**Background**

A rental firm places palletizing equipment with dairies for seasonal peaks. It needs a palletizing robot arm, complete with its gripper, that stacks open-topped crates from a conveyor onto pallets. Units are moved several times a year, run three shifts, are hosed down daily and get knocked by operators who don't own them. This is a premium product: downtime costs the firm more than the purchase.

**Goals**

- Carry 180 kg at the tool face, gripper included, at 3.15 m from the robot's centre.
- Turn the main axes at 130°/s and the tool at 300°/s.
- Serve places on every side of the robot.
- Lift a row of four crates, 60 kg in all. Each crate is 400 × 300 mm and 300 mm high, and the row is 1.2 m long.
- Stack from a 150 mm pallet on the floor to 2.4 m above the floor.
- Lay 1.2 × 0.8 m slip sheets between layers.
- Keep hold of the row if the air supply fails.
- Let a fitter change a motor within an hour, without touching the rest of the wiring.
- Remember all axis positions through three years without power.
- Let a person free each axis by hand with the drives off, but never by one accidental touch.

**Constraints**

- 400 units a year.
- Floor space of 1.4 × 1.4 m on a concrete floor.
- Complete unit under 3 t, with no single lift over 2 t.
- IP67, 0 to 50 °C.
- Three-phase 400 V with a mean draw of 3.2 kW, and 6 bar air. The control cabinet is supplied separately.
- The tool face must take the firm's other grippers: six M12 screws on a 160 mm circle, a 100 mm centring recess and a 10 mm dowel on the same circle.

The designer's answer:

**What the arm must hold**

The gripper comes out at an estimated 107 kg, which leaves 73 kg for crates against the 60 asked. At full reach, I estimate a static tipping moment of 15 kN m at the base and double it for an emergency stop. The depth of the twelve M20 anchors in the firm's concrete has still to be worked out for that.

**Design decisions**

1. **Four driven axes, with the heavy drives at the shoulder.** Crates stay level, so the arm needs only turn, reach, height and tool rotation. A drive at the elbow would put an 85 kg motor and reducer there and add 85 × 9.81 × 1.28 = 1.1 kN m to the shoulder. Instead, a crank beside the shoulder moves the upper arm's tail through a parallel rod. Crank and tail are both 500 mm long.

2. **Arms of 1280 and 1350 mm.** The shoulder sits 300 mm ahead of the centre and the tool 260 mm ahead of the wrist. With the arms 20° short of straight, they span √(1280² + 1350² + 2·1280·1350·cos 20°) = 2590 mm, so the reach is 3150 mm. The elbow's dampers lie one degree further on.

3. **A 1250 mm pedestal.** Bolted to the floor, the tool face would rise to 2295 mm. Setting a crate on top of the stack needs 2630. On the pedestal it covers 565 to 3545 mm, and at the bottom the jaws still stop 170 mm above the floor, clear of the pallet. The pedestal is also a separate lift.

4. **Rods keep the wrist level.** A levelling motor would need power, a brake and cables at the arm's end. Two parallelograms do it passively, joined by a triangular link at the elbow.
   - The load and the wrist make about 0.6 kN m.
   - The pins are placed so that the levers are alike at both ends of travel: 197 mm or more on the lower rod, 149 mm or more on the upper. The rod force is then at most 0.6/0.149 = 4 kN.
   - A 38 × 4 steel tube 1350 mm long buckles at about 70 kN.

5. **A spring balancer for axis 2.** Load, wrist and upper arm alone put 400 × 9.81 × 1.28 = 5.0 kN m on a reducer rated at 4.9. A counterweight at 0.5 m would weigh a tonne. A spring cylinder from the frame to the elbow pulls 12 to 20.4 kN. With the arm right forward it gives 20.4 kN × 0.274 m = 5.6 kN m. Two packs of three nested springs in series give the 213 mm stroke inside a 220 mm barrel.

6. **One motor and reducer size for both shoulder axes.**

| Axis | Needs | Has, rated / peak | Motor speed |
|---|---|---|---|
| 1 | load and wrist are 252 × 3.15² = 2500 kg m² | 4.4 / 9 kN m | 4153 of 4200 rpm |
| 2 | about 3.3 kN m after the balancer | 4.9 / 12 kN m | 4117 of 4200 rpm |
| 3 | 252 × 9.81 × 1.35 = 3.3 kN m, about 3.5 with the arm | 4.9 / 12 kN m | 4117 of 4200 rpm |
| 6 | 180 kg over 1.2 × 0.5 m is 25 kg m² | 0.6 / 1.5 kN m | 5050 of 5100 rpm |

   The reducers are cycloidal and bring their own main bearings. Twelve M16 screws hold each shoulder output: 12 × 103 kN × 0.15 × 0.115 m = 21 kN m by friction, against a peak of 12. The 50 N m motor brakes hold 9.5 kN m at the arm. Without the balancer, axis 2 may need up to 3.3 + 5.6 = 8.9, too close on estimated masses: the sum must be redone with weighed parts, and a stronger brake chosen if it fails.

7. **Ductile iron castings for the arms, frame and base.** These are hollow shapes with bosses on several sides. At 400 a year, sand patterns pay and permanent moulds don't. At full reach the parallel rod's lever shrinks to 500 × cos 70° = 171 mm, so the rod carries about 20 kN. Its 22208 bearings are rated at 98 kN.

8. **A side clamp.** Open crates give suction nothing to hold.
   - Four moving jaws at a 316 mm pitch press the crates against one fixed jaw, so one narrow crate doesn't leave its neighbours loose.
   - The gap between the jaws' linings runs from 425 to 325 mm.
   - Each 50 mm cylinder pulls 1762 mm² × 0.6 MPa = 1.06 kN. Holding 60 kg through 1 g of extra acceleration needs a friction coefficient of 0.14. Wet plastic on bare steel may give no more, so the jaws have 4 mm rubber linings, grooved to let the water out. These must reach 0.28 when wet, twice that. Each is 280 mm wide, so it presses on one crate only.
   - Pilot-operated check valves trap the air if the supply fails.
   - Four suction cups on swinging arms reach down past the jaws for the sheets, on a pattern of about 1083 × 688 mm.

9. **Cables through the middle.** Eight cables and an air hose start in a sealed box in the base, lie in a 1.6 m loop for ±180° and rise through the hollow waist. The tool's lines run inside both arms, where crates can't snag them. From the wrist to the gripper they hang in an open conduit loop, which lets the tool turn ±300°. Each motor has one plug of its own.

10. **Memory and hand release.** A battery keeps the turn counters: 17 Ah at an estimated 0.4 mA lasts 4.8 years. Each brake has a sealed button, and a fifth must be held with it.

**Making**

- Base, frame, arms, crank, parallel rod, triangular link, wrist housing and motor covers: sand-cast with 3 mm of stock on most milled faces, then milled and drilled. Bearing seats that face each other are ground in one holding.
- Levelling rods: steel tube, welded to cast steel eyes.
- The arm's shafts and pins: turned from 42CrMo4, with ground seats.
- Pedestal: plate and 250 mm square tube, welded. Its pads are faced afterwards, so welding distortion doesn't reach the robot's feet.
- Balancer: S355 tube and turned ends, welded shut; chromed rod; coiled springs.
- Gripper: welded 60 mm aluminium tube and plate, with bent stainless jaws and moulded rubber linings glued to them.
- Bought: motors, reducers, bearings, seals, cylinders, rails, valves and connectors.

**Assembly and service**

1. Bolt the waist reducer to the frame, then the base to the reducer.
2. Join crank and lower arm and lower them between the frame's cheeks.
3. Push in the shoulder reducers from outside, then fit the covers and motors.
4. Hang the upper arm and fit the elbow shafts and bearings.
5. Add the parallel rod, wrist, triangular link and levelling rods.
6. Fit the balancer with the lower arm upright. Two jacking screws hold its springs.
7. Pull the harness, close the seals and fit the covers.
8. Set the robot on the pedestal's two locating pins, bolt it down and add the gripper.

A main motor weighs 27 kg and comes off with four screws and its plug. For a shoulder motor the oil is drained and the arm propped first, since the brake leaves with the motor. The balancer is exchanged whole.

**Check against the brief**

| Target | Verdict |
|---|---|
| 180 kg at 3.15 m | reach met at 3150 mm; holding torques within rating by estimate, to be tested |
| 130 and 300°/s | met by motor speed; acceleration under load to be tested |
| Places on every side | met, ±180° |
| 60 kg row of four crates | met on payload, 73 kg; grip on wet crates to be tested |
| First layer on a 150 mm pallet | met from 1.29 to 2.38 m out |
| 2.4 m stack | met; the tool face reaches 3.4 m or more over that span |
| Slip sheets | pattern fits; pick-up to be tested |
| Hold without air | valves fitted; to be tested |
| Motor change in an hour | to be tested |
| Three years' memory | 4.8 years on the estimated current, which is still to be measured |
| Hand release | met, two buttons at a time; it needs the cabinet's 24 V |
| Floor space | met, 1230 mm square; above 1.25 m the base's rear overhangs to about 732 mm from the centre, 32 mm past the square, which the firm has yet to be asked about |
| Mass | met, about 2.64 t in all, robot 1.65 t |
| IP67 | missed on the gripper: its sensors and plugs are bought to IP67, but its valve terminal isn't. Before release, one to IP67 with the same valves, ejector and regulators has to be found, at a higher price, and its exhausts piped to where no water gets in; to be tested on the robot |
| 0 to 50 °C, 3.2 kW | to be tested |
| Tool face | met: six M12 on a 160 mm circle, a 100 mm recess, a 10 mm dowel on the circle |
| Premium cost level | not costed |
| Three shifts, hosing, moves, knocks | not shown: reducer and bearing life has to be calculated for the firm's cycle, and the plain steel jaw rails must give way to corrosion-resistant ones; moves and knocks to be tested |

**Weak spots still open**

- The elbow and shoulder dampers bear a sinking arm, not a full-speed crash. The controller's limits must prevent that, so the cabinet's specification calls for safety-rated monitoring of position and speed. The resolvers are read by the measurement board in the robot's frame, which must be rated to match and isn't yet. No unit may ship until the monitoring is proven to stop the loaded arm in time. It must cover axes 1 to 3 and also the angle between axes 2 and 3, since the elbow can hit its dampers with both axes inside their own ranges.
- The waist's stop lever has no buffer and is changed after a crash. Load and wrist alone bring it ½ × 2500 × 2.27² = 6.4 kJ at full speed; its strength must be calculated before release, and a buffer added if it falls short. Axis 6 has no hard stop, so the monitoring must cover its ±300° too, or the conduit can tear.
- The balancer springs work at up to about 740 MPa by estimate, and their life is unproven. A fatigue sum for three shifts and an endurance run must come before release.
- The waist's cable loop bends tightly and needs a life test. A path that keeps to the bending radius the cables' makers allow, over the whole ±180°, has still to be worked out.

The model doesn't yet have the gripper's IP67 valve terminal and piped exhausts, corrosion-resistant jaw rails or a safety-rated measurement board, and it still has the tight, untested cable loop.

design.py (build123d, millimetres) builds the pieces and their assembly, and ends with product, the parts list, where each made piece names the folder of its shop programs. Its other words: bodies: what moves as one, the first standing still; joins: how the copies of a body hold; joints: a tree, each at 0 in the pose drawn; stops: copies that meet at the end of a range; loops: pins that close a linkage; couples: gears, screws, belts and cables; followers: pushed along until they touch; springs: their two ends; order: each copy with the way it comes from, and how far; show: about six seconds of the product at work; stands: false if it is held, hung or bolted down; mounted: what a wall, door or bench holds; pushed: stays until it is moved on; yearly: how many are made in a year; spec: the ratings, loads, sizes and flows of such a product; drives: what moves each axis; tools: tool points with their payload; unit: two parts of one bought reducer or screw; harnesses: wires and cables with their ends, holds and runs, cut to length. Part 1 of 6:

FILE: design.py
"""Four-axis palletizing robot, 3.15 m reach and 180 kg, on its pedestal, with a side clamp.

The robot's pieces are drawn with x forward, y to its left and z up, each link about its own pivot.
"""
import math
from collections import namedtuple
from functools import cache

from build123d import *


# ---------------------------------------------------------------- axes and links
AXIS_1, AXIS_2, AXIS_3, AXIS_6 = 2, 46.3, 97.7, -2
SHOULDER = (300, 800)
LOWER_ARM, UPPER_ARM, CRANK = 1280, 1350, 500
TOOL_OUT, TOOL_DOWN = 260, 247
REAR_PIN, FRONT_PIN = (-414, 162), (341, 292)  # short sides of the two levelling parallelograms
BALANCER_PIN = (68, 267)  # from the shoulder
LOWER_ROD_Y, UPPER_ROD_Y, BALANCER_Y = -387, -185, 300

# ---------------------------------------------------------------- fits and foundry practice
PRESS, FORCE, DRIVE = 0.02, 0.06, 0.08  # interference on the diameter: bearing rings against a shoulder, ground pins, turned pieces
TIGHT, SHRUNK = 0.05, 0.09  # an H7 bore that is so much under size is P7; shafts that go in chilled
LIGHT = 0.01  # the middle of k6, under a spherical roller bearing; its eye is an H7 bore PRESS under size, which is K7
CLOSE, SLIP, RUNNING, EASY = 0.02, 0.04, 0.1, 0.5  # clearance on the diameter
SQUEEZED, FOAM_T, FOAM_FITTED = 0.8, 4, 2.5  # rubber keeps this share of its thickness; gaskets
STOCK, DRAFT, LEAD_IN = 3, 1.5, 0.8
BEND_RADIUS = 1.5  # in thicknesses
BROKEN, PLATE_EDGE, SCREW_HOLE = 0.5, 1, 9  # chamfers on the cut edges that a hand meets, on thin plates and on thick; holes up to this size lie under a screw's head
BRIDGE_D, TONGUE, CLAMP_FOOT = 14, 26, 2.4  # cast bars for the cable ties, and the cable clamps' feet
# Seats that lie in line on two sides of a casting are ground in one holding, where a larger shop would bore them through
TOOLING_HOLE = 8  # the castings are screwed to the machine's plate through these
GAUGE_R, GAUGE_ANGLES = 274, {1: 30, 2: 60, 3: 100}  # at an axis's zero, a gauge's pins enter a reamed hole in each of its two links
PITCH = {3: 0.5, 4: 0.7, 5: 0.8, 6: 1, 8: 1.25, 10: 1.5, 12: 1.75, 16: 2, 20: 2.5, 24: 3}
CLEAR = {3: 3.4, 4: 4.5, 5: 5.5, 6: 6.6, 8: 9, 10: 11, 12: 13.5, 16: 17.5, 20: 24, 24: 28}
X, Y, Z = Vector(1, 0, 0), Vector(0, 1, 0), Vector(0, 0, 1)
SIDES = (1, -1)
ON_FLOOR = (Align.CENTER, Align.CENTER, Align.MIN)

Drilled = namedtuple("Drilled", "at along d depth tap tap_depth pitch ream sink", defaults=(0, 0, 0, False, 0))
Milled = namedtuple("Milled", "what at along d depth cored spread fit", defaults=(0, (0, 0), False))
Turned = namedtuple("Turned", "start outside inside threads edge", defaults=((), (), 0.8))


def plain(at, along, d, depth):
    return Drilled(Vector(at), along, d, depth)


def reamed(at, along, d, depth):
    return Drilled(Vector(at), along, d, depth, ream=True)


def tapped(at, along, size, depth, pitch=None):
    pitch = pitch or PITCH[size]
    return Drilled(Vector(at), along, round(size - pitch, 1), depth + 3 * pitch, size, depth, pitch)


def sunk(hole):
    """Countersunk, where its mouth stays open to the hand."""
    return hole._replace(sink=(hole.tap or hole.d) + 2 * LEAD_IN)


def far_sink(hole, length):
    """The countersink at the other end of a hole that goes through."""
    return sunk(plain(hole.at + hole.along * length, -hole.along, hole.d, 2))


def port(at, along, depth, threaded=14):
    """For a taper plug DIN 906 M12 x 1.5."""
    return tapped(at, along, 12, threaded, 1.5)._replace(depth=depth)


def faced(what, at, along, d, cored=0, spread=(0, 0), stock=STOCK):
    """A face that is finished at `at`; along points into the metal. Spread draws the circle out to a rounded rectangle."""
    return Milled(what, Vector(at) - along * stock, along, d, stock, cored, spread)


def bored(what, at, along, d, depth, cored=None):
    """An H7 seat from the finished face at `at`, in a cored hole unless cored is 0."""
    return Milled(what, Vector(at), along, d, depth, d - 2 * STOCK if cored is None else cored, fit=True)


def undercut(what, at, along, d, depth, bore):
    """A groove or a back face, which a T-slot cutter reaches through the bore."""
    return Milled(what, Vector(at), along, d, depth, bore, fit="undercut")


def gauge_hole(at, along, depth=16):
    return sunk(reamed(at, along, 8, depth))


def polar(r, angle, centre=(0, 0)):
    return centre[0] + r * math.cos(math.radians(angle)), centre[1] + r * math.sin(math.radians(angle))


def circle_of(r, count, start=0, centre=(0, 0)):
    return [polar(r, start + 360 * k / count, centre) for k in range(count)]


def corners(x, y, centre=(0, 0)):
    return [(centre[0] + a * x, centre[1] + b * y) for a, b in ((1, 1), (-1, 1), (-1, -1), (1, -1))]


def mirrored(half):
    """An outline's left half, from the front to the rear, with its right half."""
    return [*half, *((x, -y, *r) for x, y, *r in reversed(half) if y)]


def side_point(point, y):
    return Vector(point[0], y, point[1])


# The rods' pins go in from behind, and their nuts draw them up against their heads
PIN_SEAT, PIN_HEAD, PIN_CORE, LINK_GRIP, ANCHOR_GRIP = 42, 50, 34, 41, 62


def pin_seat(what, point, y, along, boss_d, grip):
    at = side_point(point, y)
    return [faced(f"{what} boss", at, along, boss_d, PIN_CORE), bored(f"{what} seat", at, along, PIN_SEAT, grip + STOCK, PIN_CORE),
            undercut(f"{what} head seat", at + along * grip, along, PIN_HEAD + 4, STOCK + 1, PIN_SEAT)]


# ---------------------------------------------------------------- pedestal
FOOT_SIZE, FOOT_T, ANCHOR_PITCH = 1230, 25, 380
LEG, LEG_WALL, LEG_CORNER, LEG_LENGTH, LEG_AT = 250, 8, 16, 1160, 348
TOP_SIZE, TOP_T = 970, 30
PAD_SIZE, PAD_T, PAD_PLATE, PAD_AT = 200, 35, 40, 285
PEDESTAL = FOOT_T + LEG_LENGTH + TOP_T + PAD_T
ANCHORS = [(ANCHOR_PITCH * (i - 1.5), ANCHOR_PITCH * (j - 1.5)) for i in range(4) for j in range(4) if {i, j} & {0, 3}]
FOOT_HOLES = [*(plain((x, y, FOOT_T), -Z, CLEAR[20], FOOT_T + 2) for x, y in ANCHORS), *(plain((x, y, FOOT_T), -Z, TOOLING_HOLE, FOOT_T + 2) for x, y in corners(LEG_AT, LEG_AT))]
TOP_HOLES = [plain((x, y, TOP_T), -Z, TOOLING_HOLE, TOP_T + 2) for x, y in corners(LEG_AT, LEG_AT)]  # they vent the laps under the pads into the legs
BASE_BOLTS = [polar(400, 45 + 90 * k + a) for k in range(4) for a in (-7.5, 7.5)]  # eight M24 on a circle of 800
DOWEL_D, DOWEL_LENGTH, DOWEL_SUNK, DOWEL_ANGLE = 20, 50, 26, 45
BASE_DOWELS = circle_of(400, 2, DOWEL_ANGLE)  # a round pin locates the robot, and a diamond pin with its lands across the line between them clocks it
PAD_CUTS = [faced("robot's seat", (0, 0, PAD_T), -Z, 24, spread=(PAD_SIZE - 12, PAD_SIZE - 12), stock=PAD_PLATE - PAD_T)]
PAD_HOLES = [*(tapped((x - PAD_AT, y - PAD_AT, PAD_T), -Z, 24, PAD_T + 6) for x, y in BASE_BOLTS[:2]), reamed(Vector(*BASE_DOWELS[0], PAD_T) - (PAD_AT, PAD_AT), -Z, DOWEL_D, DOWEL_SUNK)]

# ---------------------------------------------------------------- bought drives
# Two-stage cycloidal reducers, from the output face inward. Radii: carrier, bearing seat, centre hole, cranks, output screws, input gear.
Reducer = namedtuple("Reducer", "length flange carrier seat hole crank_at crank_d screw_at screw spread input case case_at case_screw case_count case_flange")
WAIST = Reducer(120, 38, 170, 195, 52, 122, 36, 135, 16, (-21, -7, 7, 21), 76, ((214, 5), (228, 65), (228, 79), (261, 79), (261, 107), (226 - SLIP, 107), (226 - SLIP, 125)), 245, 12, 16, (79, 107))
SHOULDER_GEAR = Reducer(100, 30, 135, 152, 26, 75, 30, 115, 16, (-21, -7, 7, 21), 24, ((162.5 - SLIP, 8), (162.5 - SLIP, 45), (185, 45), (185, 70), (162.5 - CLOSE / 2, 70), (162.5 - CLOSE / 2, 98)), 174, 12, 16, (45, 70))
WRIST_GEAR = Reducer(56, 20, 58, 68, 14, 36, 12, 40, 12, (-28, 0, 28), 13, ((92, 8), (92, 38), (75 - SLIP, 38), (75 - SLIP, 56)), 83, 8, 8, (17, 38))
WAIST_Z, SHOULDER_Y, WRIST_Z = 205, 190, -216  # the output faces
WAIST_PILOT, OUTPUT_GRIP = 150, 84
# Twelve M16 screws at 320 N m, 103 kN each, pass 21 kN m by friction from a shoulder reducer to its hub. They bear on hardened washers,
# a diamond pin clocks the hub without fighting its pilot, and two O-rings in the carrier's face shut in the oil that follows the screws
HARD_WASHER, HUB_DOWEL, HUB_DOWEL_AT = (17, 24, 0, 2), (16, 32), (SHOULDER_GEAR.screw_at, 0)
FACE_RINGS, FACE_CORD, DIAMOND_LAND = (194, 256), 3, 3
PILOT_RINGS = {WAIST: (452, 3, 116), SHOULDER_GEAR: (325, 3, 38.5), WRIST_GEAR: (150, 2, 46)}  # O-rings: the pilot, the cord and its place
CARRIER_RING = (WAIST_PILOT, 2, -4.5)
WAIST_RATIO, SHOULDER_RATIO, WRIST_RATIO = 35.6, 190, 101
MODULE, PINION_TEETH, GEAR_TEETH, GEAR_Z, GEAR_WIDTH = 2.5, 26, 140, 366, 22
# Servo motors, from the flange outward.
# The key is DIN 6885: width, height, length, depth in the shaft. The centre hole is DIN 332 DS: thread and its depth.
Motor = namedtuple("Motor", "width flat flange body length pilot bolt screw shaft stub rotor stack brake key centre")
MAIN_MOTOR = Motor(176, 76, 18, 215, 272, 110, 71, 12, 28, 50, 100, (25, 140), (158, 203), (8, 7, 32, 4), (10, 22))
WRIST_MOTOR = Motor(126, 54, 12, 145, 195, 80, 51, 8, 16, 32, 70, (22, 92), (102, 133), (5, 5, 20, 3), (5, 12.5))
PINION_FLOOR = 4  # a screw in the centre hole draws it against the shaft's end
MOTOR_RING, MOTOR_1_ANGLE = (2, -2.5), 129.5
MOTOR_SEAL, FRONT_BEARING_Z = (12, 7), 2  # a lip seal keeps the reducer's oil out of the motor: its outside over the shaft, its width, and the bearing behind it
PLUG_PLATE, PLUG_GLAND, PLUG_HEIGHT = (66, 32, 5), 12, 14  # the plate through which a motor's two cables leave is the back of its plug
PLUG_INSERT, PLUG_HOLES = (44, 22, 24), [tapped((s * 27.5, 0, 0), -Z, 4, 9) for s in SIDES]
MOTOR_1 = polar(MODULE * (PINION_TEETH + GEAR_TEETH) / 2, MOTOR_1_ANGLE)
# Bearings: bore, outside, width. ISO 355 taper rollers 32014, 30210 and 32008, sealed spherical roller 22208, ball 61830.
ELBOW_BEARING, TRIANGLE_BEARING, WRIST_BEARING, EYE_BEARING, CRANK_BEARING = (70, 110, 25), (50, 90, 21.75), (40, 68, 19), (40, 80, 28), (150, 190, 20)
KM8, KM10, KM14 = (40, 58, 9, 1.5), (50, 70, 11, 1.5), (70, 92, 12, 2)  # DIN 981 lock nuts: thread, outside, width, pitch
SNAP_RING = (76.4, 82, 2)  # SB 80, for a bore of 80: inside, groove, thickness


def output_screws(gear):
    return [polar(gear.screw_at, 60 + 120 * k + a) for k in range(3) for a in gear.spread]


def case_screws(gear, centre=(0, 0)):
    return circle_of(gear.case_at, gear.case_count, 180 / gear.case_count, centre)


# ---------------------------------------------------------------- base
BASE_PLAN = mirrored([(404, 0, 900), (374, 252, 60), (268, 349, 60), (-760, 349, 14)])
BASE_SIDE = [(-660, -20, 0), (430, -20, 0), (430, 85, 0), (-346, 85, 14), (-354, 205, 24), (-738, 205, 14)]
BASE_ROOM = mirrored([(380, 0, 800), (352, 240, 40), (258, 326, 40), (-350, 326, 20)])
BASE_DOME = [(0, 70, 0), (338, 70, 0), (338, 86, 0), (226, 120, 14), (222, 146, 16), (192, 166, 22), (190, WAIST_Z + STOCK, 0), (0, WAIST_Z + STOCK, 0)]
BASE_VAULT = [(0, 40, 0), (312, 40, 0), (312, 70, 0), (204, 102, 20), (180, 147, 12), (0, 147, 0)]
BASE_SEAT, BASE_FLOOR, BASE_BOX_X, BASE_BOX_TOP, HORN_IN = 82, 150, -560, 190, 308
CABLE_TUBE_D = 100
# The harness leaves the shut connector box through a rubber seal. With the seal out, an arm reaches the waist's loop through its seat
TRANSIT_AT, TRANSIT_SIZE, TRANSIT_LENGTH = Vector(-372, 0, 78), (140, 90), 50
# The trunk through the waist has eight cables and a hose. The resolvers' cables begin above it, in the frame
POWER_D, WRIST_POWER_D, BOARD_CABLE_D, SUPPLY_D, BUS_D, HOSE_D = 13.1, 8.2, 7, 6.4, 6.5, 12
TRUNK = {"signal": BOARD_CABLE_D, "brake feed": SUPPLY_D, "bus": BUS_D, "motor 1": POWER_D, "motor 2": POWER_D, "motor 3": POWER_D, "motor 6": WRIST_POWER_D, "tool": SUPPLY_D, "air": HOSE_D}
CHANNEL_PITCH = 20  # the transit seals and grips each of them in a split module of its own: three columns, each from the top down
CHANNELS = dict(zip(TRUNK, (TRANSIT_AT + (Y * column - Z * row) * CHANNEL_PITCH for column in (-1, 0, 1) for row in (-1, 0, 1))))
BASE_COVER_AT, CONNECTOR_Z, BASE_COVER_SIZE, CONNECTOR_SIZE, BOX_RIM, BOX_GASKET_T = -460, 98, (176, 436), (152, 436), 22, 2
SOLE, SKIRT_Z, SKIRT_NOTCH = (190, 385, 185, 352), 10, (-372, -286)  # one of the four feet, and the skirt's edge between them
# The loop of the harness lies on a flat steel pan, which stands 7 above the soles with its screws' heads 4
PAN = mirrored([(396, 0, 900), (376, 183, 4), (332, 183, 4), (188, 327, 4), (188, 346, 4), (-188, 346, 4), (-188, 324, 4), (-346, 166, 4)])
PAN_POSTS = [(-335, s * 120) for s in SIDES]
PAN_SCREWS = [tapped((x, y, SKIRT_Z), Z, 5, 13) for x, y in (*corners(140, 336), *PAN_POSTS, *((377, s * 100) for s in SIDES))]
PAN_DRAINS = [(x, 0, 10) for x in (-300, 340)]


def box_screws(size):
    x, y = (v / 2 - 10 for v in size)
    return [*((s * x, k * y / 2) for s in SIDES for k in range(-2, 3)), (0, y), (0, -y)]


def flank_hole(kind, x, side, z, d, depth):
    """Countersunk in one of the base's drafted sides, from where the side stands out furthest, at the hole's lower rim."""
    slope = math.tan(math.radians(DRAFT))
    sink = round(d + 2 * (LEAD_IN + d * slope), 1)
    y = math.ceil(10 * (349 - (z - sink / 2 - STOCK) * slope)) / 10
    return kind((x, side * y, z), -Y * side, d, depth)._replace(sink=sink)


BASE_SOCKETS = {"power": (0, 40), "signal": (-60, 25), "tool": (60, 25), "bus": (-105, 16), "air": (110, 20)}  # place across, thread
EARTH_HOLES, EARTH_STUD_AT = [tapped((-412, -110 * s, 130), -Z, 6, 14) for s in SIDES], (36, 85)  # the cabinet's earth, and the bond of the connector plate
STUD_FOOT, SERRATED_T, RING_T = 0.8, 0.7, 1
WAIST_DRAIN = port((*polar(193, 240), 186), Vector(polar(1, 60)), 136, 16)
STOP_PIVOT, STOP_Y, STOP_T, STOP_BACK, STOP_AHEAD, STOP_BOSS_TOP = (-35, 48), 315, 15, 19, 28, 122
STOP_SHOULDER = 50  # of the pivot screw, which bears in both walls of the slot
STOP_SLOT = (-87.9, 102.2)  # the lever tips over from one end of it to the other
STOP_LEVER = [(0, 0, 24), (52, 85, 10), (108, 235, -80), (40, 294, 6), (-40, 294, 6), (-108, 235, -80), (-52, 85, 10)]
STOP_HOLES = [reamed((0, 0, STOP_T), -Z, 20, STOP_T + 2)]
BASE_CUTS = [
    faced("reducer face", (0, 0, WAIST_Z), -Z, 390, CABLE_TUBE_D - 2 * STOCK),
    bored("reducer pilot", (0, 0, WAIST_Z), -Z, WAIST_PILOT, 9, CABLE_TUBE_D - 2 * STOCK),
    bored("cable tube seat", (0, 0, WAIST_Z - 9), -Z, CABLE_TUBE_D, 26),
    *(faced("bolt seat", (x, y, BASE_SEAT), -Z, 48, stock=2 * STOCK) for x, y in BASE_BOLTS),
    faced("cover seat", (BASE_COVER_AT, 0, BASE_BOX_TOP), -Z, 24, spread=tuple(v - 12 for v in BASE_COVER_SIZE)),
    *(faced("foot", (x, y, 0), Z, 24, spread=(SOLE[1] - SOLE[0] - 12, SOLE[3] - SOLE[2] - 12)) for x, y in corners(sum(SOLE[:2]) / 2, sum(SOLE[2:]) / 2)),
    *(Milled("connector seat", Vector(BASE_BOX_X - 10, 0, CONNECTOR_Z + s * 80), -Z * s, 20, 81, spread=(0, CONNECTOR_SIZE[1] + 24), fit="flank") for s in SIDES),
    faced("screw seat", (0, 0, BASE_FLOOR), Z, 300, CABLE_TUBE_D - 2 * STOCK)]
BASE_TOOLING = [sunk(plain((x, y, 85), -Z, TOOLING_HOLE, 89)) for x, y in ((345, 120), (345, -120), (-320, 170), (-320, -170))]
BASE_COVER_HOLES = [tapped((BASE_COVER_AT + x, y, BASE_BOX_TOP), -Z, 6, 13) for x, y in box_screws(BASE_COVER_SIZE)]
CONNECTOR_HOLES = [tapped((BASE_BOX_X, y, CONNECTOR_Z + z), X, 6, 13) for z, y in box_screws(CONNECTOR_SIZE)]
WAIST_OUTPUT_HOLES = [plain((x, y, BASE_FLOOR), Z, CLEAR[16], 57) for x, y in output_screws(WAIST)]
BASE_HOLES = [
    *(plain((x, y, BASE_SEAT), -Z, CLEAR[24], 84) for x, y in BASE_BOLTS), *WAIST_OUTPUT_HOLES, *BASE_COVER_HOLES, *CONNECTOR_HOLES,
    *(flank_hole(plain, -390, s, 163, 35, 13) for s in SIDES), *(flank_hole(tapped, -620, s, 68, 10, 18) for s in SIDES),
    plain(side_point(STOP_PIVOT, 349), -Y, 16, STOP_SHOULDER), tapped(side_point(STOP_PIVOT, 349 - STOP_SHOULDER), -Y, 12, 24), flank_hole(tapped, -55, -1, 62, 12, 14),
    *(flank_hole(tapped, x, s, z, 6, 9) for x, s, z in ((-35, 1, 20), (-45, 1, 68), (-45, -1, 24), (-534, -1, 130))), *PAN_SCREWS, *(reamed((x, y, 0), Z, DOWEL_D, DOWEL_SUNK) for x, y in BASE_DOWELS),
    gauge_hole((*polar(204.6, GAUGE_ANGLES[1]), 186), -Vector(polar(1, GAUGE_ANGLES[1])))._replace(sink=10.4), *EARTH_HOLES, WAIST_DRAIN, plain((*polar(60, 240), WAIST_Z - 9), -Z, 8, 10)]
CABLE_TUBE = Turned(WAIST_Z - 35, [(CABLE_TUBE_D + DRIVE, WAIST_Z - 9), (CABLE_TUBE_D - RUNNING, 430)], [(90, 430)])

# ---------------------------------------------------------------- frame
CHEEK_IN, CHEEK_CREASE, CHEEK_OUT, CHEEK_SEAT, LEDGE_Y = 200, 256, 302, 305, 163
CHEEK = [(60, 395, 15), (408, 405, 25), (*SHOULDER, 262)]
CHEEK_FACE = [(60, 396, 12), (388, 405, 21), (*SHOULDER, 234)]
ANCHOR_PIN = (SHOULDER[0] + REAR_PIN[0], SHOULDER[1] + REAR_PIN[1])
SPRING_PIN = (SHOULDER[0] + BALANCER_PIN[0], SHOULDER[1] + BALANCER_PIN[1])
HORN = [(*ANCHOR_PIN, 50), (-72, 632, -120), (100, 600, 50), (270, 822, 222)]
SPRING_LUG, SPRING_RIB = [(*SPRING_PIN, 48), (290, 1030, 22), (420, 985, 22)], [(*SPRING_PIN, 34), (380, 1000, 22), (470, 960, 22), (474, 1030, 16)]
EYE_RELIEF = [(*SPRING_PIN, 56), *((*polar(80, a, SPRING_PIN), 38) for a in (-7, 143))]  # for the balancer's eye, with the lower arm right forward and right back
CHEEK_BOSS = polar(243, -47, SHOULDER)
LUG_FLAT = SPRING_PIN[1] + 43  # the frame stands on it while its underside is milled
LEDGE_ANGLE, BLOCK_ANGLE, DAMPER_AT = 131, -55, 245  # the shoulder's stops, from upright
DAMPER, DAMPER_PLATE, DAMPER_SCREW = (60, 26, 40), 4, 18
DECK_Z, DECK_TOP, MOTOR_1_Z, PAD_Y = 378, 425, 428, 345
FRAME_DECK = mirrored([(424, 262, 24), (370, 296, 60), (-205, 296, 40), (-302, 130, 90)])
SIDE_PADS = {1: (-190, 190, (98, -157)), -1: (-185, 140, (67, -127))}  # from, to, lifting holes
RING_Z, RING_R, LUG_R, LUG_COUNT = 272, 277, 297, 24
CASE_SEAT_Z = WAIST_Z + WAIST.case_flange[1]
CASE_SEAT_Y = SHOULDER_Y + SHOULDER_GEAR.case_flange[0]
COVER_BORE, COVER_D, COVER_T, MOTOR_Y = 376, 440, 13, 340
COVER_SCREWS, SCREW_SEAT = circle_of(205, 16, 11.25), 22
GEAR_ROOM = [(0, 260, 0), (268, 260, 0), (268, CASE_SEAT_Z - STOCK, 0), (223, CASE_SEAT_Z - STOCK, 0), (223, 333, 0), (229, 333, 0), (229, 387, 0), (223, 393, 0), (52, 393, 0), (52, 440, 0), (0, 440, 0)]
BOARD_POCKET = [(86, 452, 10), (208, 452, 10), (208, 408, 10), (384, 408, 10), (430, 556, 10), (86, 556, 10)]
CHEEK_POCKET = [(72, 432, 20), (400, 432, 20), (482, 645, 20), (300, 574, 150), (72, 665, 20)]
BOARD_COVER = [(54, 434, 6), (194, 434, 14), (194, 386, 6), (400, 386, 8), (474, 606, 8), (54, 622, 6)]
BOARD_COVER_SCREWS = [(68, 446), (206, 395), (390, 396), (452, 590), (300, 565), (130, 606)]
CABLE_OVAL, CHEEK_BRIDGE = (291, 518), (274, -240, 510)
# Clamps for the harness: over the waist, toward the shoulder, and for the two motors on the left
TRUNK_D, BRANCH_D, MOTORS_D, TRUNK_CLAMP, ARM_CLAMP, MOTOR_CLAMP = 36, 22, 26, (-31, 465), (182, 513), (-7, 305, 427)
CABLE_BRACKET_Y = -TRUNK_D / 2 - 3
ENTRY_AT, ENTRY_SIZE, ENTRY_T = (202, 493), (254, 130), 14  # the frame that seals the cables into the room of the boards
COVER_CORD = 3  # of the O-ring under a motor cover
COVER_STEP = SQUEEZED * COVER_CORD
FRAME_CUTS = [
    faced("waist reducer face", (0, 0, CASE_SEAT_Z), Z, 524, 446),
    bored("waist reducer pilot", (0, 0, CASE_SEAT_Z), Z, 452, 22),
    faced("motor pad", (*MOTOR_1, MOTOR_1_Z), -Z, 24, spread=(166, 166)),
    bored("motor pilot", (*MOTOR_1, MOTOR_1_Z), -Z, MAIN_MOTOR.pilot, 8),
    bored("seal seat", (0, 0, DECK_TOP), -Z, 120, 14, 104),
    *(cut for s in SIDES for cut in (
        faced("cover face", side_point(SHOULDER, s * CHEEK_SEAT), -Y * s, 454, COVER_BORE - 2 * STOCK),
        Milled("O-ring step", side_point(SHOULDER, s * CHEEK_SEAT), -Y * s, COVER_BORE + 3 * COVER_CORD, COVER_STEP, COVER_BORE - 2 * STOCK),
        bored("cover pilot", side_point(SHOULDER, s * (CHEEK_SEAT - COVER_STEP)), -Y * s, COVER_BORE, 13 - COVER_STEP),
        faced("reducer shoulder", side_point(SHOULDER, s * CASE_SEAT_Y), -Y * s, 372, 319),
        bored("reducer pilot", side_point(SHOULDER, s * CASE_SEAT_Y), -Y * s, 325, 13),
        faced("lifting pad", (sum(SIDE_PADS[s][:2]) / 2, s * PAD_Y, 404), -Y * s, 24, spread=(SIDE_PADS[s][1] - SIDE_PADS[s][0], 30)))),
    faced("board cover seat", (264, CHEEK_SEAT, 529), -Y, 24, spread=(416, 176)), faced("board cover seat", (308, CHEEK_SEAT, 410), -Y, 24, spread=(210, 40)),
    *pin_seat("levelling pin", ANCHOR_PIN, LOWER_ROD_Y + 20, Y, 92, ANCHOR_GRIP), *pin_seat("balancer pin", SPRING_PIN, BALANCER_Y - 20, -Y, 100, ANCHOR_GRIP)]
DECK_TOOLING = [sunk(plain((x, y, DECK_TOP), -Z, TOOLING_HOLE, 50)) for x, y in mirrored([(-190, 262), (-240, 205), (-268, 150), (255, 170), (320, 100), (375, 145), (375, 50)])]
RING_TOOLING, CHEEK_TOOLING = [(60, 598), (64, 830), (540, 800)], [(100, 470), (100, 540), (230, 455), (315, 455), (160, 590)]
FRAME_TOOLING = [
    *DECK_TOOLING, *(plain((x, s * (CHEEK_OUT + 8), z), -Y * s, TOOLING_HOLE, 111) for s, places in ((1, RING_TOOLING + CHEEK_TOOLING), (-1, RING_TOOLING)) for x, z in places),
    *(sunk(plain((x, -CHEEK_OUT, z), Y, TOOLING_HOLE, 103)) for x, z in CHEEK_TOOLING)]
WAIST_CASE_HOLES = [tapped((x, y, CASE_SEAT_Z), Z, 12, 24) for x, y in case_screws(WAIST)]
MOTOR_1_HOLES = [tapped((x, y, MOTOR_1_Z), -Z, 12, 20) for x, y in corners(MAIN_MOTOR.bolt, MAIN_MOTOR.bolt, MOTOR_1)]
SHOULDER_CASE_HOLES = [tapped(side_point(p, s * CASE_SEAT_Y), -Y * s, 12, 23) for s in SIDES for p in case_screws(SHOULDER_GEAR, SHOULDER)]
COVER_HOLES = [tapped((SHOULDER[0] + x, s * CHEEK_SEAT, SHOULDER[1] + z), -Y * s, 8, 15) for s in SIDES for x, z in COVER_SCREWS]
BOARD_COVER_HOLES = [tapped(side_point(p, CHEEK_SEAT), -Y, 6, 12) for p in BOARD_COVER_SCREWS]
CABLE_BRACKET_HOLES = [tapped((x, -47, DECK_TOP), -Z, 8, 15) for x in (90, 175)]
ENTRY_HOLES = [tapped(side_point(p, CHEEK_IN), Y, 5, 8) for p in (*corners(119, 55, ENTRY_AT), *circle_of(58, 2, 90, ENTRY_AT))]
WAIST_FILL = sunk(port((-150, -110, DECK_TOP), -Z, 36))
SEALED_TOOLING = [(315, 455), (160, 590)]  # these two open into the room of the boards, and are plugged
FRAME_HOLES = [
    *WAIST_CASE_HOLES, *MOTOR_1_HOLES, *SHOULDER_CASE_HOLES, *COVER_HOLES, *BOARD_COVER_HOLES, *CABLE_BRACKET_HOLES, tapped(MOTOR_CLAMP, -Z, 6, 16), *ENTRY_HOLES, WAIST_FILL,
    *(far_sink(hole, DECK_TOP - DECK_Z) for hole in DECK_TOOLING),
    *(sunk(tapped((x, y, 305), -Vector(x, y).normalized(), 12, 16)) for x, y in circle_of(LUG_R, LUG_COUNT) if y > 1 - LUG_R),  # for extra stops
    gauge_hole((*polar(LUG_R, GAUGE_ANGLES[1]), 284), -Vector(polar(1, GAUGE_ANGLES[1]))),
    gauge_hole(side_point(polar(GAUGE_R, GAUGE_ANGLES[2], SHOULDER), 256), -Y, 28), gauge_hole(side_point(polar(GAUGE_R, GAUGE_ANGLES[3], SHOULDER), -232), Y, 28),
    *(sunk(tapped((x, s * PAD_Y, 404), -Y * s, 24, 36)) for s in SIDES for x in SIDE_PADS[s][2]), sunk(tapped((-35, PAD_Y, 404), -Y, 8, 14))]

# The round motor cover, z outward from its seat.
MOTOR_SEAT = MOTOR_Y - CHEEK_SEAT
COVER_SECTION = [(52, 14, 0), (120, 14, 20), (172, 2, 6), (174, -11, 0), (190.5, -11, 0), (191, -STOCK, 0), (219.5, -STOCK, 0), (220, COVER_T + STOCK, 3), (208, 21, 6),
                 (130, 31, 6), (123, MOTOR_SEAT + STOCK, 0), (52.5, MOTOR_SEAT + STOCK, 0)]
OIL_PORTS = [polar(165, a) for a in (90, 30, 150, 270)]  # fill, a level port for each side, drain
OIL_SEAT = 28
COVER_LUGS, COVER_LUG_Z = 6, -26  # they centre the cover, and the motor in it, on the reducer's own case
COVER_CUTS = [
    faced("joint face", (0, 0, 0), Z, COVER_D + 8, COVER_BORE - EASY)._replace(at=Vector(0, 0, -11), depth=11, fit="spigot"),
    bored("reducer seat", (0, 0, COVER_LUG_Z), Z, PILOT_RINGS[SHOULDER_GEAR][0], 12, 312),
    faced("motor face", (0, 0, MOTOR_SEAT), -Z, 258, 104), bored("motor pilot", (0, 0, MOTOR_SEAT), -Z, MAIN_MOTOR.pilot, 22),
    *(faced("screw seat", (x, y, COVER_T), -Z, SCREW_SEAT, stock=4.5) for x, y in COVER_SCREWS)]
PLUG_SEATS = [faced("plug seat", (x, y, OIL_SEAT), -Z, 36) for x, y in OIL_PORTS]
COVER_TOOLING = [plain((x, y, OIL_SEAT + STOCK), -Z, TOOLING_HOLE, 36) for x, y in OIL_PORTS]
COVER_MOTOR_HOLES = [tapped((x, y, MOTOR_SEAT), -Z, 12, 20) for x, y in corners(MAIN_MOTOR.bolt, MAIN_MOTOR.bolt)]
OIL_HOLES = [tapped((x, y, OIL_SEAT), -Z, 16, 30, 1.5) for x, y in OIL_PORTS]
RIM_HOLES = [plain((x, y, COVER_T), -Z, CLEAR[8], 15) for x, y in COVER_SCREWS]

# Boards and battery hang on the inside of the cover
BOARD_T, STANDOFF, SHEET_T, HATCH_T, PLATE_T = 1.6, 10, 3, 4, 5
BOX_GASKET = SQUEEZED * BOX_GASKET_T
MEASURING_AT, MEASURING_SIZE = (163, 504), (140, 86)
RELEASE_AT, RELEASE_SIZE = (290, 437), (130, 44)
# A sealed button for each brake, and a fifth that must be held with it. Each has a boot that is screwed down on the cover
BUTTONS, BUTTON_THREAD = [22 * k for k in range(-2, 3)], (10, 0.75)
GUARD_SIZE, GUARD_HEIGHT, GUARD_FLOOR, GUARD_SCREW = (152, 54), 14, 4, 66
# The guard's lid hinges along its top, on two spring pins, whose friction keeps it open or shut.
HINGE_AT, HINGE_R, HINGE_HALF, KNUCKLE_HALF, HINGE_PIN, PRINTED_GAP = (-33, 13), 4, 40, 28, (3, 20), 0.3
HINGE_HOLES = [plain((s * HINGE_HALF, *HINGE_AT), -X * s, HINGE_PIN[0] - TIGHT, HINGE_PIN[1] + 1) for s in SIDES]
BRAKE_PLUGS = {name: (x, 14) for name, x in (("brake 1", -44), ("brake 2", -32), ("brake 6", -20), ("brake feed", -6), ("brake 3", 8))}
GROMMETS = {**{name: (MEASURING_AT[0] + x, MEASURING_AT[1] + z) for name, x, z in (("board", 46, 4), *((f"board {axis}", 30 * k - 45, 27) for k, axis in enumerate((1, 2, 6, 3))))},
            "brake feed": (RELEASE_AT[0] + BRAKE_PLUGS["brake feed"][0], RELEASE_AT[1] + BRAKE_PLUGS["brake feed"][1])}
SIGNAL_CABLE_D = 8.3  # to a motor's resolver, thermistor and brake
BATTERY_AT, BATTERY_LID, BATTERY_HATCH, LID_SCREWS = (320, 519), (136, 68), (112, 44), corners(38, 28.5)
BATTERY_STUDS, BATTERY_EAR, BATTERY_HEIGHT = circle_of(46, 2), 3, 34
# The nets of their plugs, from pin 1 on. The four motors' thermistors lie in series.
SIGNAL_PINS = ["+24V", "GND", "LINE_A", "LINE_B", "PTC0", "PTC4", "SCREEN"]
MOTOR_PINS = {axis: [f"SIN{axis}_P", f"SIN{axis}_N", f"COS{axis}_P", f"COS{axis}_N", "EXCITE", "GND", f"PTC{k}", f"PTC{k + 1}", "SCREEN"] for k, axis in enumerate((1, 2, 6, 3))}
BRAKE_PINS = {"brake feed": ["+24V", "BRAKES", "GND", "GND"], **{f"brake {axis}": [f"BRAKE{axis}", "GND"] for axis in MOTOR_PINS}}


def board_holes(size, centre=(0, 0)):
    return corners(size[0] / 2 - 5, size[1] / 2 - 5, centre)


LID_HOLES = [tapped((BATTERY_AT[0] + x, BATTERY_AT[1] + z, HATCH_T), -Z, 4, 6) for x, z in LID_SCREWS]
VENT_HOLE = tapped((167, 531, 0), Z, 12, 8, 1.5)
GUARD_HOLES = [tapped((RELEASE_AT[0] + s * GUARD_SCREW, RELEASE_AT[1], HATCH_T), -Z, 4, 6) for s in SIDES]
STANDOFF_HOLES = [tapped((x, z, HATCH_T), -Z, 3, 6) for x, z in board_holes(MEASURING_SIZE, MEASURING_AT) + board_holes(RELEASE_SIZE, RELEASE_AT)]

# ---------------------------------------------------------------- lower arm
LOWER_HALF, LOWER_WALL, FORK_HALF, EAR_Y, HUB_Y, HUB_D, FOOT_R = 158, 13, 122, 166, 194, 300, 112
# z along the arm; x of the rear face, of the crease and of the front face
LOWER_ROWS = [(70, 9, 180, 234), (300, 6, 170, 223), (520, 2, 156, 203), (740, -3, 139, 180), (960, -16, 115, 152), (1120, -44, 90, 120), (LOWER_ARM, -62, 62, 84)]
LOWER_FOOT = [(0, 0, FOOT_R), (150, 110, 24), (140, 215, 24), (34, 215, 24), (-32, 149, -40)]
LOWER_SCOOP = [(-120, 1135, 0), (62, 1135, 20), (84, 1030, 120), (200, 940, 0), (200, 1400, 0), (-120, 1400, 0)]
LOWER_MOUTH = [(-190, -190, 0), (280, -190, 0), (280, 125, 0), (110, 125, 30), (60, 190, 30), (-190, 190, 0)]
LOWER_CHEEK, MOUTH_ROUND = 126, 25  # the left cheek takes the torque of axis 2 from the hub: its inner face, and its round into the mouth's roof
LOWER_SECTOR, CRANK_SECTOR, SECTOR_R = (-1.5, 34.5), (-23.5, -0.5), 288  # the lugs that carry the dampers
ELBOW_SEAT, END_FLOAT = 133.5, 0.5  # the two reducers locate arm and crank, so the bearings between them float
CAGE_ROOM, ELBOW_SEAL = (100, 5), (ELBOW_BEARING[0], 85, 6)  # the abutment of a 32014 X, whose cage stands out past the cup's back, and the seal behind it
LOWER_BRIDGES = [(125, 60, 354), (40, 0, 974)]  # bars for the cable ties
LOWER_CUTS = [
    faced("hub face", (0, HUB_Y, 0), -Y, HUB_D + 8, 120), bored("reducer pilot", (0, HUB_Y, 0), -Y, 2 * SHOULDER_GEAR.carrier + RUNNING, HUB_Y - SHOULDER_Y, 120),
    faced("crank boss", (0, -LOWER_HALF - 1, 0), Y, 216, 160), bored("crank bearing seat", (0, -LOWER_HALF - 1, 0), Y, CRANK_BEARING[1] - PRESS, 2 * CRANK_BEARING[2] + END_FLOAT, 176),
    *(cut for s in SIDES for cut in (
        faced("elbow boss", (0, s * EAR_Y, LOWER_ARM), -Y * s, 136, 79),
        bored("elbow bearing seat", (0, s * EAR_Y, LOWER_ARM), -Y * s, ELBOW_BEARING[1] - TIGHT, EAR_Y - ELBOW_SEAT, 79),
        Milled("room for the cage", Vector(0, s * ELBOW_SEAT, LOWER_ARM), -Y * s, *CAGE_ROOM, 79),
        bored("seal seat", (0, s * (ELBOW_SEAT - CAGE_ROOM[1]), LOWER_ARM), -Y * s, ELBOW_SEAL[1], ELBOW_SEAL[2] + 2.5)))]
LOWER_LUGS = [(-16, 325, 1), (-22, 930, -1)]
LOWER_TOOLING = [plain((x, s * LOWER_HALF, z), -Y * s, TOOLING_HOLE, 60) for x, z, s in (*LOWER_LUGS, *((x, z, s) for x, z in ((150, 112), (10, 1185)) for s in SIDES))]


def damper_seats(sector, y):
    return [Plane(side_point(polar(DAMPER_AT, 90 - a), y), x_dir=side_point(polar(1, 90 - a), 0), z_dir=side_point(polar(-way, -a), 0)) for a, way in zip(sector, SIDES)]


# Three dampers on the lower arm's back end axis 3 minus axis 2: the crank meets the one at the foot, the upper arm's tail the two under the elbow.
FOLD, CRANK_TOP, TAIL_UNDERSIDE = 71, 34, 16.7
FOLD_DAMPERS = [Plane(Rot(0, FOLD, 0) * Pos(-238, -114.5, CRANK_TOP + DAMPER[2]) * Rot(180, 0, 24)),
                *(Plane(Pos(0, 0, LOWER_ARM) * Rot(0, -FOLD, 0) * Pos(-225, s * 102, TAIL_UNDERSIDE - DAMPER[2])) for s in SIDES)]
LOWER_DAMPERS, CRANK_DAMPERS = damper_seats(LOWER_SECTOR, 177.5) + FOLD_DAMPERS, damper_seats(CRANK_SECTOR, -177.5)
LOWER_DAMPER_HOLES, CRANK_DAMPER_HOLES = ([tapped(seat.origin + seat.x_dir * s * DAMPER_SCREW, -seat.z_dir, 6, 15) for seat in seats for s in SIDES] for seats in (LOWER_DAMPERS, CRANK_DAMPERS))
LOWER_HUB_HOLES = [tapped(side_point(p, SHOULDER_Y), -Y, 16, 29) for p in output_screws(SHOULDER_GEAR)]
LOWER_DOWEL_HOLE, CRANK_DOWEL_HOLE = (reamed(side_point(HUB_DOWEL_AT, s * SHOULDER_Y), -Y * s, HUB_DOWEL[0], HUB_DOWEL[1] / 2 + 2) for s in SIDES)
LOWER_HOLES = [*LOWER_HUB_HOLES, LOWER_DOWEL_HOLE, *LOWER_DAMPER_HOLES, gauge_hole(side_point(polar(GAUGE_R, GAUGE_ANGLES[2]), HUB_Y - 2), -Y)]

# ---------------------------------------------------------------- crank and parallel rod
CRANK_SIDE = [(-556, -56, 54), (-420, -58, 150), (-290, -128, 80), (-116, -110, 14), (-140, CRANK_TOP, 14), (-290, CRANK_TOP, 200), (-400, 54, 300), (-556, 57, 54)]
CRANK_PLAN = [(-570, -58, 0), (-400, -58, 120), (-290, -112, 120), (-190, -156, 40), (-110, -156, 0), (-110, -70, 0), (-290, 10, 120), (-400, 58, 120), (-570, 58, 0)]
CRANK_POCKET = [(-440, -32, 0), (-394, -34, 60), (-282, -86, 60), (-160, -124, 14), (-160, -74, 14), (-298, -14, 60), (-404, 34, 40), (-440, 32, 0)]
CRANK_DISC_Y, ROD_GAP, FORK_GAP, FORK_PAD, ROD_PIN_HALF, ROD_PIN_HEAD = -163, 30, 32, 58, 60, 4
# The arm grows out of a collar that wraps the lower arm's foot: its section, its outline, its slope and its upper end
COLLAR = [(0, 191), (196, 191, 6), (196, 158, 6), (176, 146, 12), (170, 78, 12), (120, 78, 6), (118, 164, 10), (0, 164)]
COLLAR_SIDE = [(-230, -230, 0), (10, -230, 0), (205, 0, 140), (10, 230, 0), (-230, 230, 0)]
COLLAR_SLOPE = [(-110, -70, 0), (50, CRANK_DISC_Y, 60), (260, CRANK_DISC_Y, 0), (260, -70, 0)]
COLLAR_END = [(-106, -10, 14), (-134, 39, 22), (-260, 43, 14), (-260, 260, 14), (100, 260, 14), (100, -10, 14)]
CRANK_FORK = [(-600, -120, 0), (-430, -120, 0), (-430, -26, 0), (-225, 40, 0), (-225, 120, 0), (-600, 120, 0)]  # clears the rod at full reach
CRANK_FORK_PLAN = [(-620, -FORK_GAP, 0), (-360, -FORK_GAP, 0), (-220, -70, 0), (-220, 80, 0), (-366, 80, 0), (-376, FORK_GAP, 8), (-620, FORK_GAP, 0)]
# The forks of crank and upper arm are alike. A washer laps over the pin's head.
PIN_BORE, PIN_STEP = (reamed((-CRANK, -ROD_PIN_HALF - STOCK, 0), Y, d, depth + 9) for d, depth in ((EYE_BEARING[0], 2 * ROD_PIN_HALF), (PIN_SEAT, ROD_PIN_HALF - ROD_GAP)))
PIN_LOCK, PIN_SINK = tapped((-CRANK - 31.5, -ROD_PIN_HALF, 0), Y, 6, 17), far_sink(PIN_BORE, 2 * ROD_PIN_HALF + STOCK)

FORK_CUTS = [faced("pin boss", (-CRANK, -ROD_PIN_HALF, 0), Y, 83, PIN_BORE.d, stock=STOCK + 1), bored("seat of the pin's head", (-CRANK, -ROD_PIN_HALF, 0), Y, PIN_HEAD + 0.5, ROD_PIN_HEAD, PIN_BORE.d),
             *(undercut("thrust face", (-CRANK, s * ROD_GAP, 0), -Y * s, FORK_PAD + 2, STOCK + 1, PIN_BORE.d) for s in SIDES)]
CRANK_CUTS = [
    faced("hub face", (0, -HUB_Y, 0), Y, HUB_D + 8, 110), bored("reducer pilot", (0, -HUB_Y, 0), Y, 2 * SHOULDER_GEAR.carrier + RUNNING, HUB_Y - SHOULDER_Y, 110),
    Milled("bearing journal", Vector(0, -119, 0), -Y, 196, 2 * CRANK_BEARING[2], CRANK_BEARING[0] + PRESS, fit="spigot"), *FORK_CUTS]
CRANK_TOOLING = [plain((x, -HUB_Y + 3, z), Y, TOOLING_HOLE, 34) for x, z in ((-26, 245), (-78, 233), (30, 174), (-110, 140))] + [sunk(plain((-455, s * 58, -38), -Y * s, TOOLING_HOLE, 39)) for s in SIDES]
CRANK_HUB_HOLES = [tapped(side_point(p, -SHOULDER_Y), Y, 16, 42)._replace(depth=46) for p in output_screws(SHOULDER_GEAR)]
CRANK_HOLES = [*CRANK_HUB_HOLES, CRANK_DOWEL_HOLE, *CRANK_DAMPER_HOLES, PIN_LOCK, PIN_SINK, gauge_hole(side_point(polar(GAUGE_R, GAUGE_ANGLES[3]), 3 - HUB_Y), Y)]
EYE_R, EYE_HALF, EYE_FACE, EYE_NECK = 49, 18, 20, 78
EYE_BLEND = [(0, 0, EYE_R - 2), (58, 0, 17)]  # the ring runs into the neck like a drop
PARALLEL_ROD = [(0, 0, 55), (118, 95, -76), (118, LOWER_ARM - 95, -76), (0, LOWER_ARM, 55), (-118, LOWER_ARM - 95, -76), (-118, 95, -76)]
PARALLEL_HALF, PARALLEL_WEB, PARALLEL_FACE = 24, 7, 25
PARALLEL_CUTS = [*(faced("eye face", (0, s * PARALLEL_FACE, z), -Y * s, 104, 70) for s in SIDES for z in (0, LOWER_ARM)),
                 *(bored("bearing seat", (0, PARALLEL_FACE, z), -Y, EYE_BEARING[1] - PRESS, 2 * PARALLEL_FACE + 1, 70) for z in (0, LOWER_ARM))]
PARALLEL_TOOLING = [plain((0, PARALLEL_WEB, z), -Y, TOOLING_HOLE, 16) for z in (130, LOWER_ARM - 130)]
# The step under the pin's head grips in the fork, so that the bearing's seat can be a light one
ROD_PIN = Turned(-ROD_PIN_HALF, [(EYE_BEARING[0] + LIGHT, ROD_GAP + 1), (PIN_SEAT + FORCE, ROD_PIN_HALF - ROD_PIN_HEAD), (PIN_HEAD, ROD_PIN_HALF)], [(14, ROD_PIN_HALF)])
ROD_SPACER_D = 48
# Pressed into the rod's eye, two of these hold the bearing's outer ring between them and run on the fork's thrust faces
THRUST_WASHER = Turned(EYE_BEARING[2] / 2, [(EYE_BEARING[1] + TIGHT, PARALLEL_FACE), (92, ROD_GAP - 0.2)], [(70, 16), (ROD_SPACER_D + EASY, ROD_GAP - 0.2)])
# A sleeve on each side carries the pin's pressing force from the inner ring to the fork, past the rollers. Its collar keeps it in the washer until the pin is in
ROD_SPACER = Turned(EYE_BEARING[2] / 2, [(52, 15.8), (ROD_SPACER_D, ROD_GAP - RUNNING / 2)], [(40.3, ROD_GAP - RUNNING / 2)], edge=0.5)

# ---------------------------------------------------------------- upper arm
BEAM_HALF, TAIL_HALF, UPPER_WALL, HUB_IN, ELBOW_IN, ELBOW_Y, TIP_Y = 108, 116, 10, 62, 35, 118, 112
ELBOW_D, ELBOW_LOCK_Y, WRIST_D, WRIST_LOCK_Y = ELBOW_BEARING[0], 74, 45, 87
BEAM = [(1398, -56, 44), (1398, 40, 44), (900, 165, 900), (480, 246, 1500), (-168, 326, 110), (-312, 140, 32), (390, 102, 500)]
BEAM_ROOM = [(1440, -53, 22), (1440, 19, 22), (898, 155, 900), (478, 236, 1500), (-163, 315, 100), (-292, 149, 22), (391, 112, 500)]
TAIL = [(-CRANK, 0, 56), (-405, -26, -40), (-104, -26, -40), (0, 0, 62), (150, -16, -68), (272, 96, 22), (-286, 150, 28)]
TAIL_BLOCK = [(-445, 80, 5), (-345, 130, 5), (-345, 148, 5), (-445, 148, 6)]  # tapped for a lifting eye
TAIL_PLAN = mirrored([(320, TAIL_HALF, 0), (-250, TAIL_HALF, 600), (-570, 85, 0)])
TAIL_ROOM = [(-424, -100, 12), (262, -100, 12), (262, 150, 12), (-250, 180, 12), (-424, 72, 12)]
TAIL_ROOM_PLAN = mirrored([(280, 94, 0), (-250, 94, 0), (-440, 74, 0)])
TAIL_FORK = [(-600, -100, 0), (-418, -100, 0), (-418, 76, 4), (-455, 76, 4), (-472, 110, 0), (-600, 110, 0)]
# A cast angle ties the elbow's two hubs together, against the balancer's pull and the thrust of the taper roller bearings. The cables pass behind it
ELBOW_RIB = [(56, 2, 16), (140, 78, 9), (126, 93, 9), (70, 54, 14), (52, 126, 9), (32, 121, 9)]
SLOTS = [(92, 218, 226, 62, -6), (530, 167, 226, 62, -8)]  # x, z, length, width, slope
UPPER_PADS = [(358, 183, -8), (1136, 48, -12)]  # pairs of holes for equipment
UPPER_BOSSES = [(-308, 132), (-118, 118), (708, 160), (700, 100), (1200, 62), (1192, 6)]
UPPER_BRIDGES, UPPER_RUN = [(190, 0, 236), (635, 0, 180), (1250, 0, 24)], Vector(6, 0, -1).normalized()  # bars for the cable ties
UPPER_CUTS = [cut for s in SIDES for cut in (
    faced("elbow boss", (0, s * ELBOW_Y, 0), -Y * s, 108, ELBOW_D - 2 * STOCK), bored("elbow shaft seat", (0, s * ELBOW_Y, 0), -Y * s, ELBOW_D, ELBOW_Y - ELBOW_IN + 1),
    faced("wrist boss", (UPPER_ARM, s * TIP_Y, 0), -Y * s, 96), bored("wrist shaft seat", (UPPER_ARM, s * TIP_Y, 0), -Y * s, WRIST_D, TIP_Y - HUB_IN + 1, 0))] + FORK_CUTS
UPPER_TOOLING = [sunk(plain(side_point(polar(19 * k, 90 + a, (x, z)), s * (BEAM_HALF + 2)), -Y * s, TOOLING_HOLE, 29)) for x, z, a in UPPER_PADS for k in SIDES for s in SIDES]
ELBOW_LOCKS = [tapped((0, s * ELBOW_LOCK_Y, -62), Z, 10, 31)._replace(sink=16) for s in SIDES]
WRIST_LOCKS = [tapped((UPPER_ARM + 49.5, s * WRIST_LOCK_Y, 0), -X, 10, 33) for s in SIDES]
UPPER_HOLES = [*ELBOW_LOCKS, *WRIST_LOCKS, sunk(tapped((-418, 0, TAIL_BLOCK[-1][1]), -Z, 12, 22)), *(sunk(tapped(side_point(p, (TAIL_HALF if p[0] < 0 else BEAM_HALF) + 1.5), -Y, 10, 34)) for p in UPPER_BOSSES), PIN_LOCK, PIN_SINK]

# Shafts: diameter and the place where it ends
# The elbow's two are shrunk into the upper arm up to their collars, and a set screw stands in the groove of each.
ELBOW_NUT_Y = EAR_Y + 0.5
ELBOW_STUB = [(ELBOW_D + SHRUNK, ELBOW_LOCK_Y - 5.5), (64, ELBOW_LOCK_Y + 5.5), (ELBOW_D + SHRUNK, ELBOW_Y), (78, ELBOW_Y + 3.5), (ELBOW_D + PRESS, 162), (67, EAR_Y), (ELBOW_D, 179)]
ELBOW_THREAD = (ELBOW_D, 2, 179, EAR_Y)
BALANCER_SHAFT = Turned(ELBOW_IN + 1, [*ELBOW_STUB, (66, BALANCER_Y - 28), (52, BALANCER_Y - 14), (40 + PRESS, BALANCER_Y + 16), (37.5, BALANCER_Y + 20), (40, BALANCER_Y + 31)],
                        threads=[ELBOW_THREAD, (40, 1.5, BALANCER_Y + 31, BALANCER_Y + 20)])
TRIANGLE_IN, TRIANGLE_OUT, SHIELD_T = 184, 326, 0.3  # the backs of its bearings, and the shield that keeps their grease in
# The inner cone is pressed on first; the outer one slides, and the nut sets it.
TRIANGLE_SHAFT = Turned(ELBOW_IN + 1, [*ELBOW_STUB, (60, TRIANGLE_IN - SHIELD_T), (50 + PRESS, TRIANGLE_IN + 22), (48, TRIANGLE_OUT - 24), (50 - PRESS, TRIANGLE_OUT - 4), (47.5, TRIANGLE_OUT), (50, 339)],
                        threads=[ELBOW_THREAD, (50, 1.5, 339, TRIANGLE_OUT)])
SEALING_RING = Turned(ELBOW_SEAT + ELBOW_BEARING[2], [(90, ELBOW_NUT_Y)], [(ELBOW_D + RUNNING, ELBOW_NUT_Y)])  # the outer lip seal runs on it
WRIST_SEAT, WRIST_EAR, NUT_ROOM_D, NUT_ROOM_Y = 128, 172, 76, 146  # room for the socket that sets the nut
# The wrist's two are pressed through the arm's hubs up to their collars, and locked like the elbow's.
WRIST_SHAFT = Turned(HUB_IN + 1, [(WRIST_D + FORCE, WRIST_LOCK_Y - 5.5), (39, WRIST_LOCK_Y + 5.5), (WRIST_D + FORCE, TIP_Y), (52, TIP_Y + 4), (40 + PRESS, 143), (37.5, 147), (40, 158)],
                     threads=[(40, 1.5, 158, 147)])
WRIST_SHAFT_HOLES = [tapped((0, 0, WRIST_SHAFT.outside[-1][1]), -Z, 16, 24)]  # for the puller
WRIST_CAP = Turned(162, [(NUT_ROOM_D + DRIVE, WRIST_EAR), (81, WRIST_EAR + 2.5), (88, 184)], edge=1.2)  # two levers in its groove lift it off

# ---------------------------------------------------------------- levelling links
LINK_PIN, FRAME_PIN = (Turned(-grip - 6, [(PIN_HEAD, -grip), (PIN_SEAT + FORCE, -1), (40 + fit, 36), (37.5, 40), (40, 51)], threads=[(40, 1.5, 51, 40)])
                       for grip, fit in ((LINK_GRIP, -PRESS), (ANCHOR_GRIP, PRESS)))  # from the face of the boss
FRAME_PIN_HOLES = [tapped((0, 0, 51), -Z, 10, 16)]  # for the screw that draws it in
PIN_SPACER = Turned(0, [(52, 6)], [(40 + RUNNING, 6)], edge=0.5)
EYE_WASHER = Turned(34, [(52, 36.5), (78, 40)], [(40.3, 40)], edge=0.5)
ROD_D, ROD_WALL = 38, 4
LOWER_VENTS, UPPER_VENTS = ([plain((0, -ROD_D / 2, z), Y, 4, ROD_WALL + 2) for z in (EYE_NECK + 45, length - EYE_NECK - 45)] for length in (LOWER_ARM, UPPER_ARM))
EYE_STOCK = 2


def eye_seat(face, middle):
    """The bearing lies between a shoulder and a snap ring."""
    half, groove = EYE_BEARING[2] / 2, SNAP_RING[2] + 0.2
    return [bored("bearing seat", (0, 0, face), -Z, EYE_BEARING[1] - PRESS, face - middle + half, 70), undercut("snap ring groove", (0, 0, middle + half + groove), -Z, SNAP_RING[1], groove, EYE_BEARING[1])]


EYE_CUTS = [faced("outer face", (0, 0, EYE_FACE), -Z, 100, 70, stock=EYE_STOCK), *eye_seat(EYE_FACE, 0)]
TRIANGLE = [(*REAR_PIN, 41), (0, 0, 48), (*FRONT_PIN, 42), (20, 670, -400)]
TRIANGLE_PLAN = [(-470, -362, 0), (-175, -362, 40), (88, -251, 40), (400, -251, 0), (400, -208, 0), (80, -208, 40), (-183, -319, 40), (-470, -319, 0)]
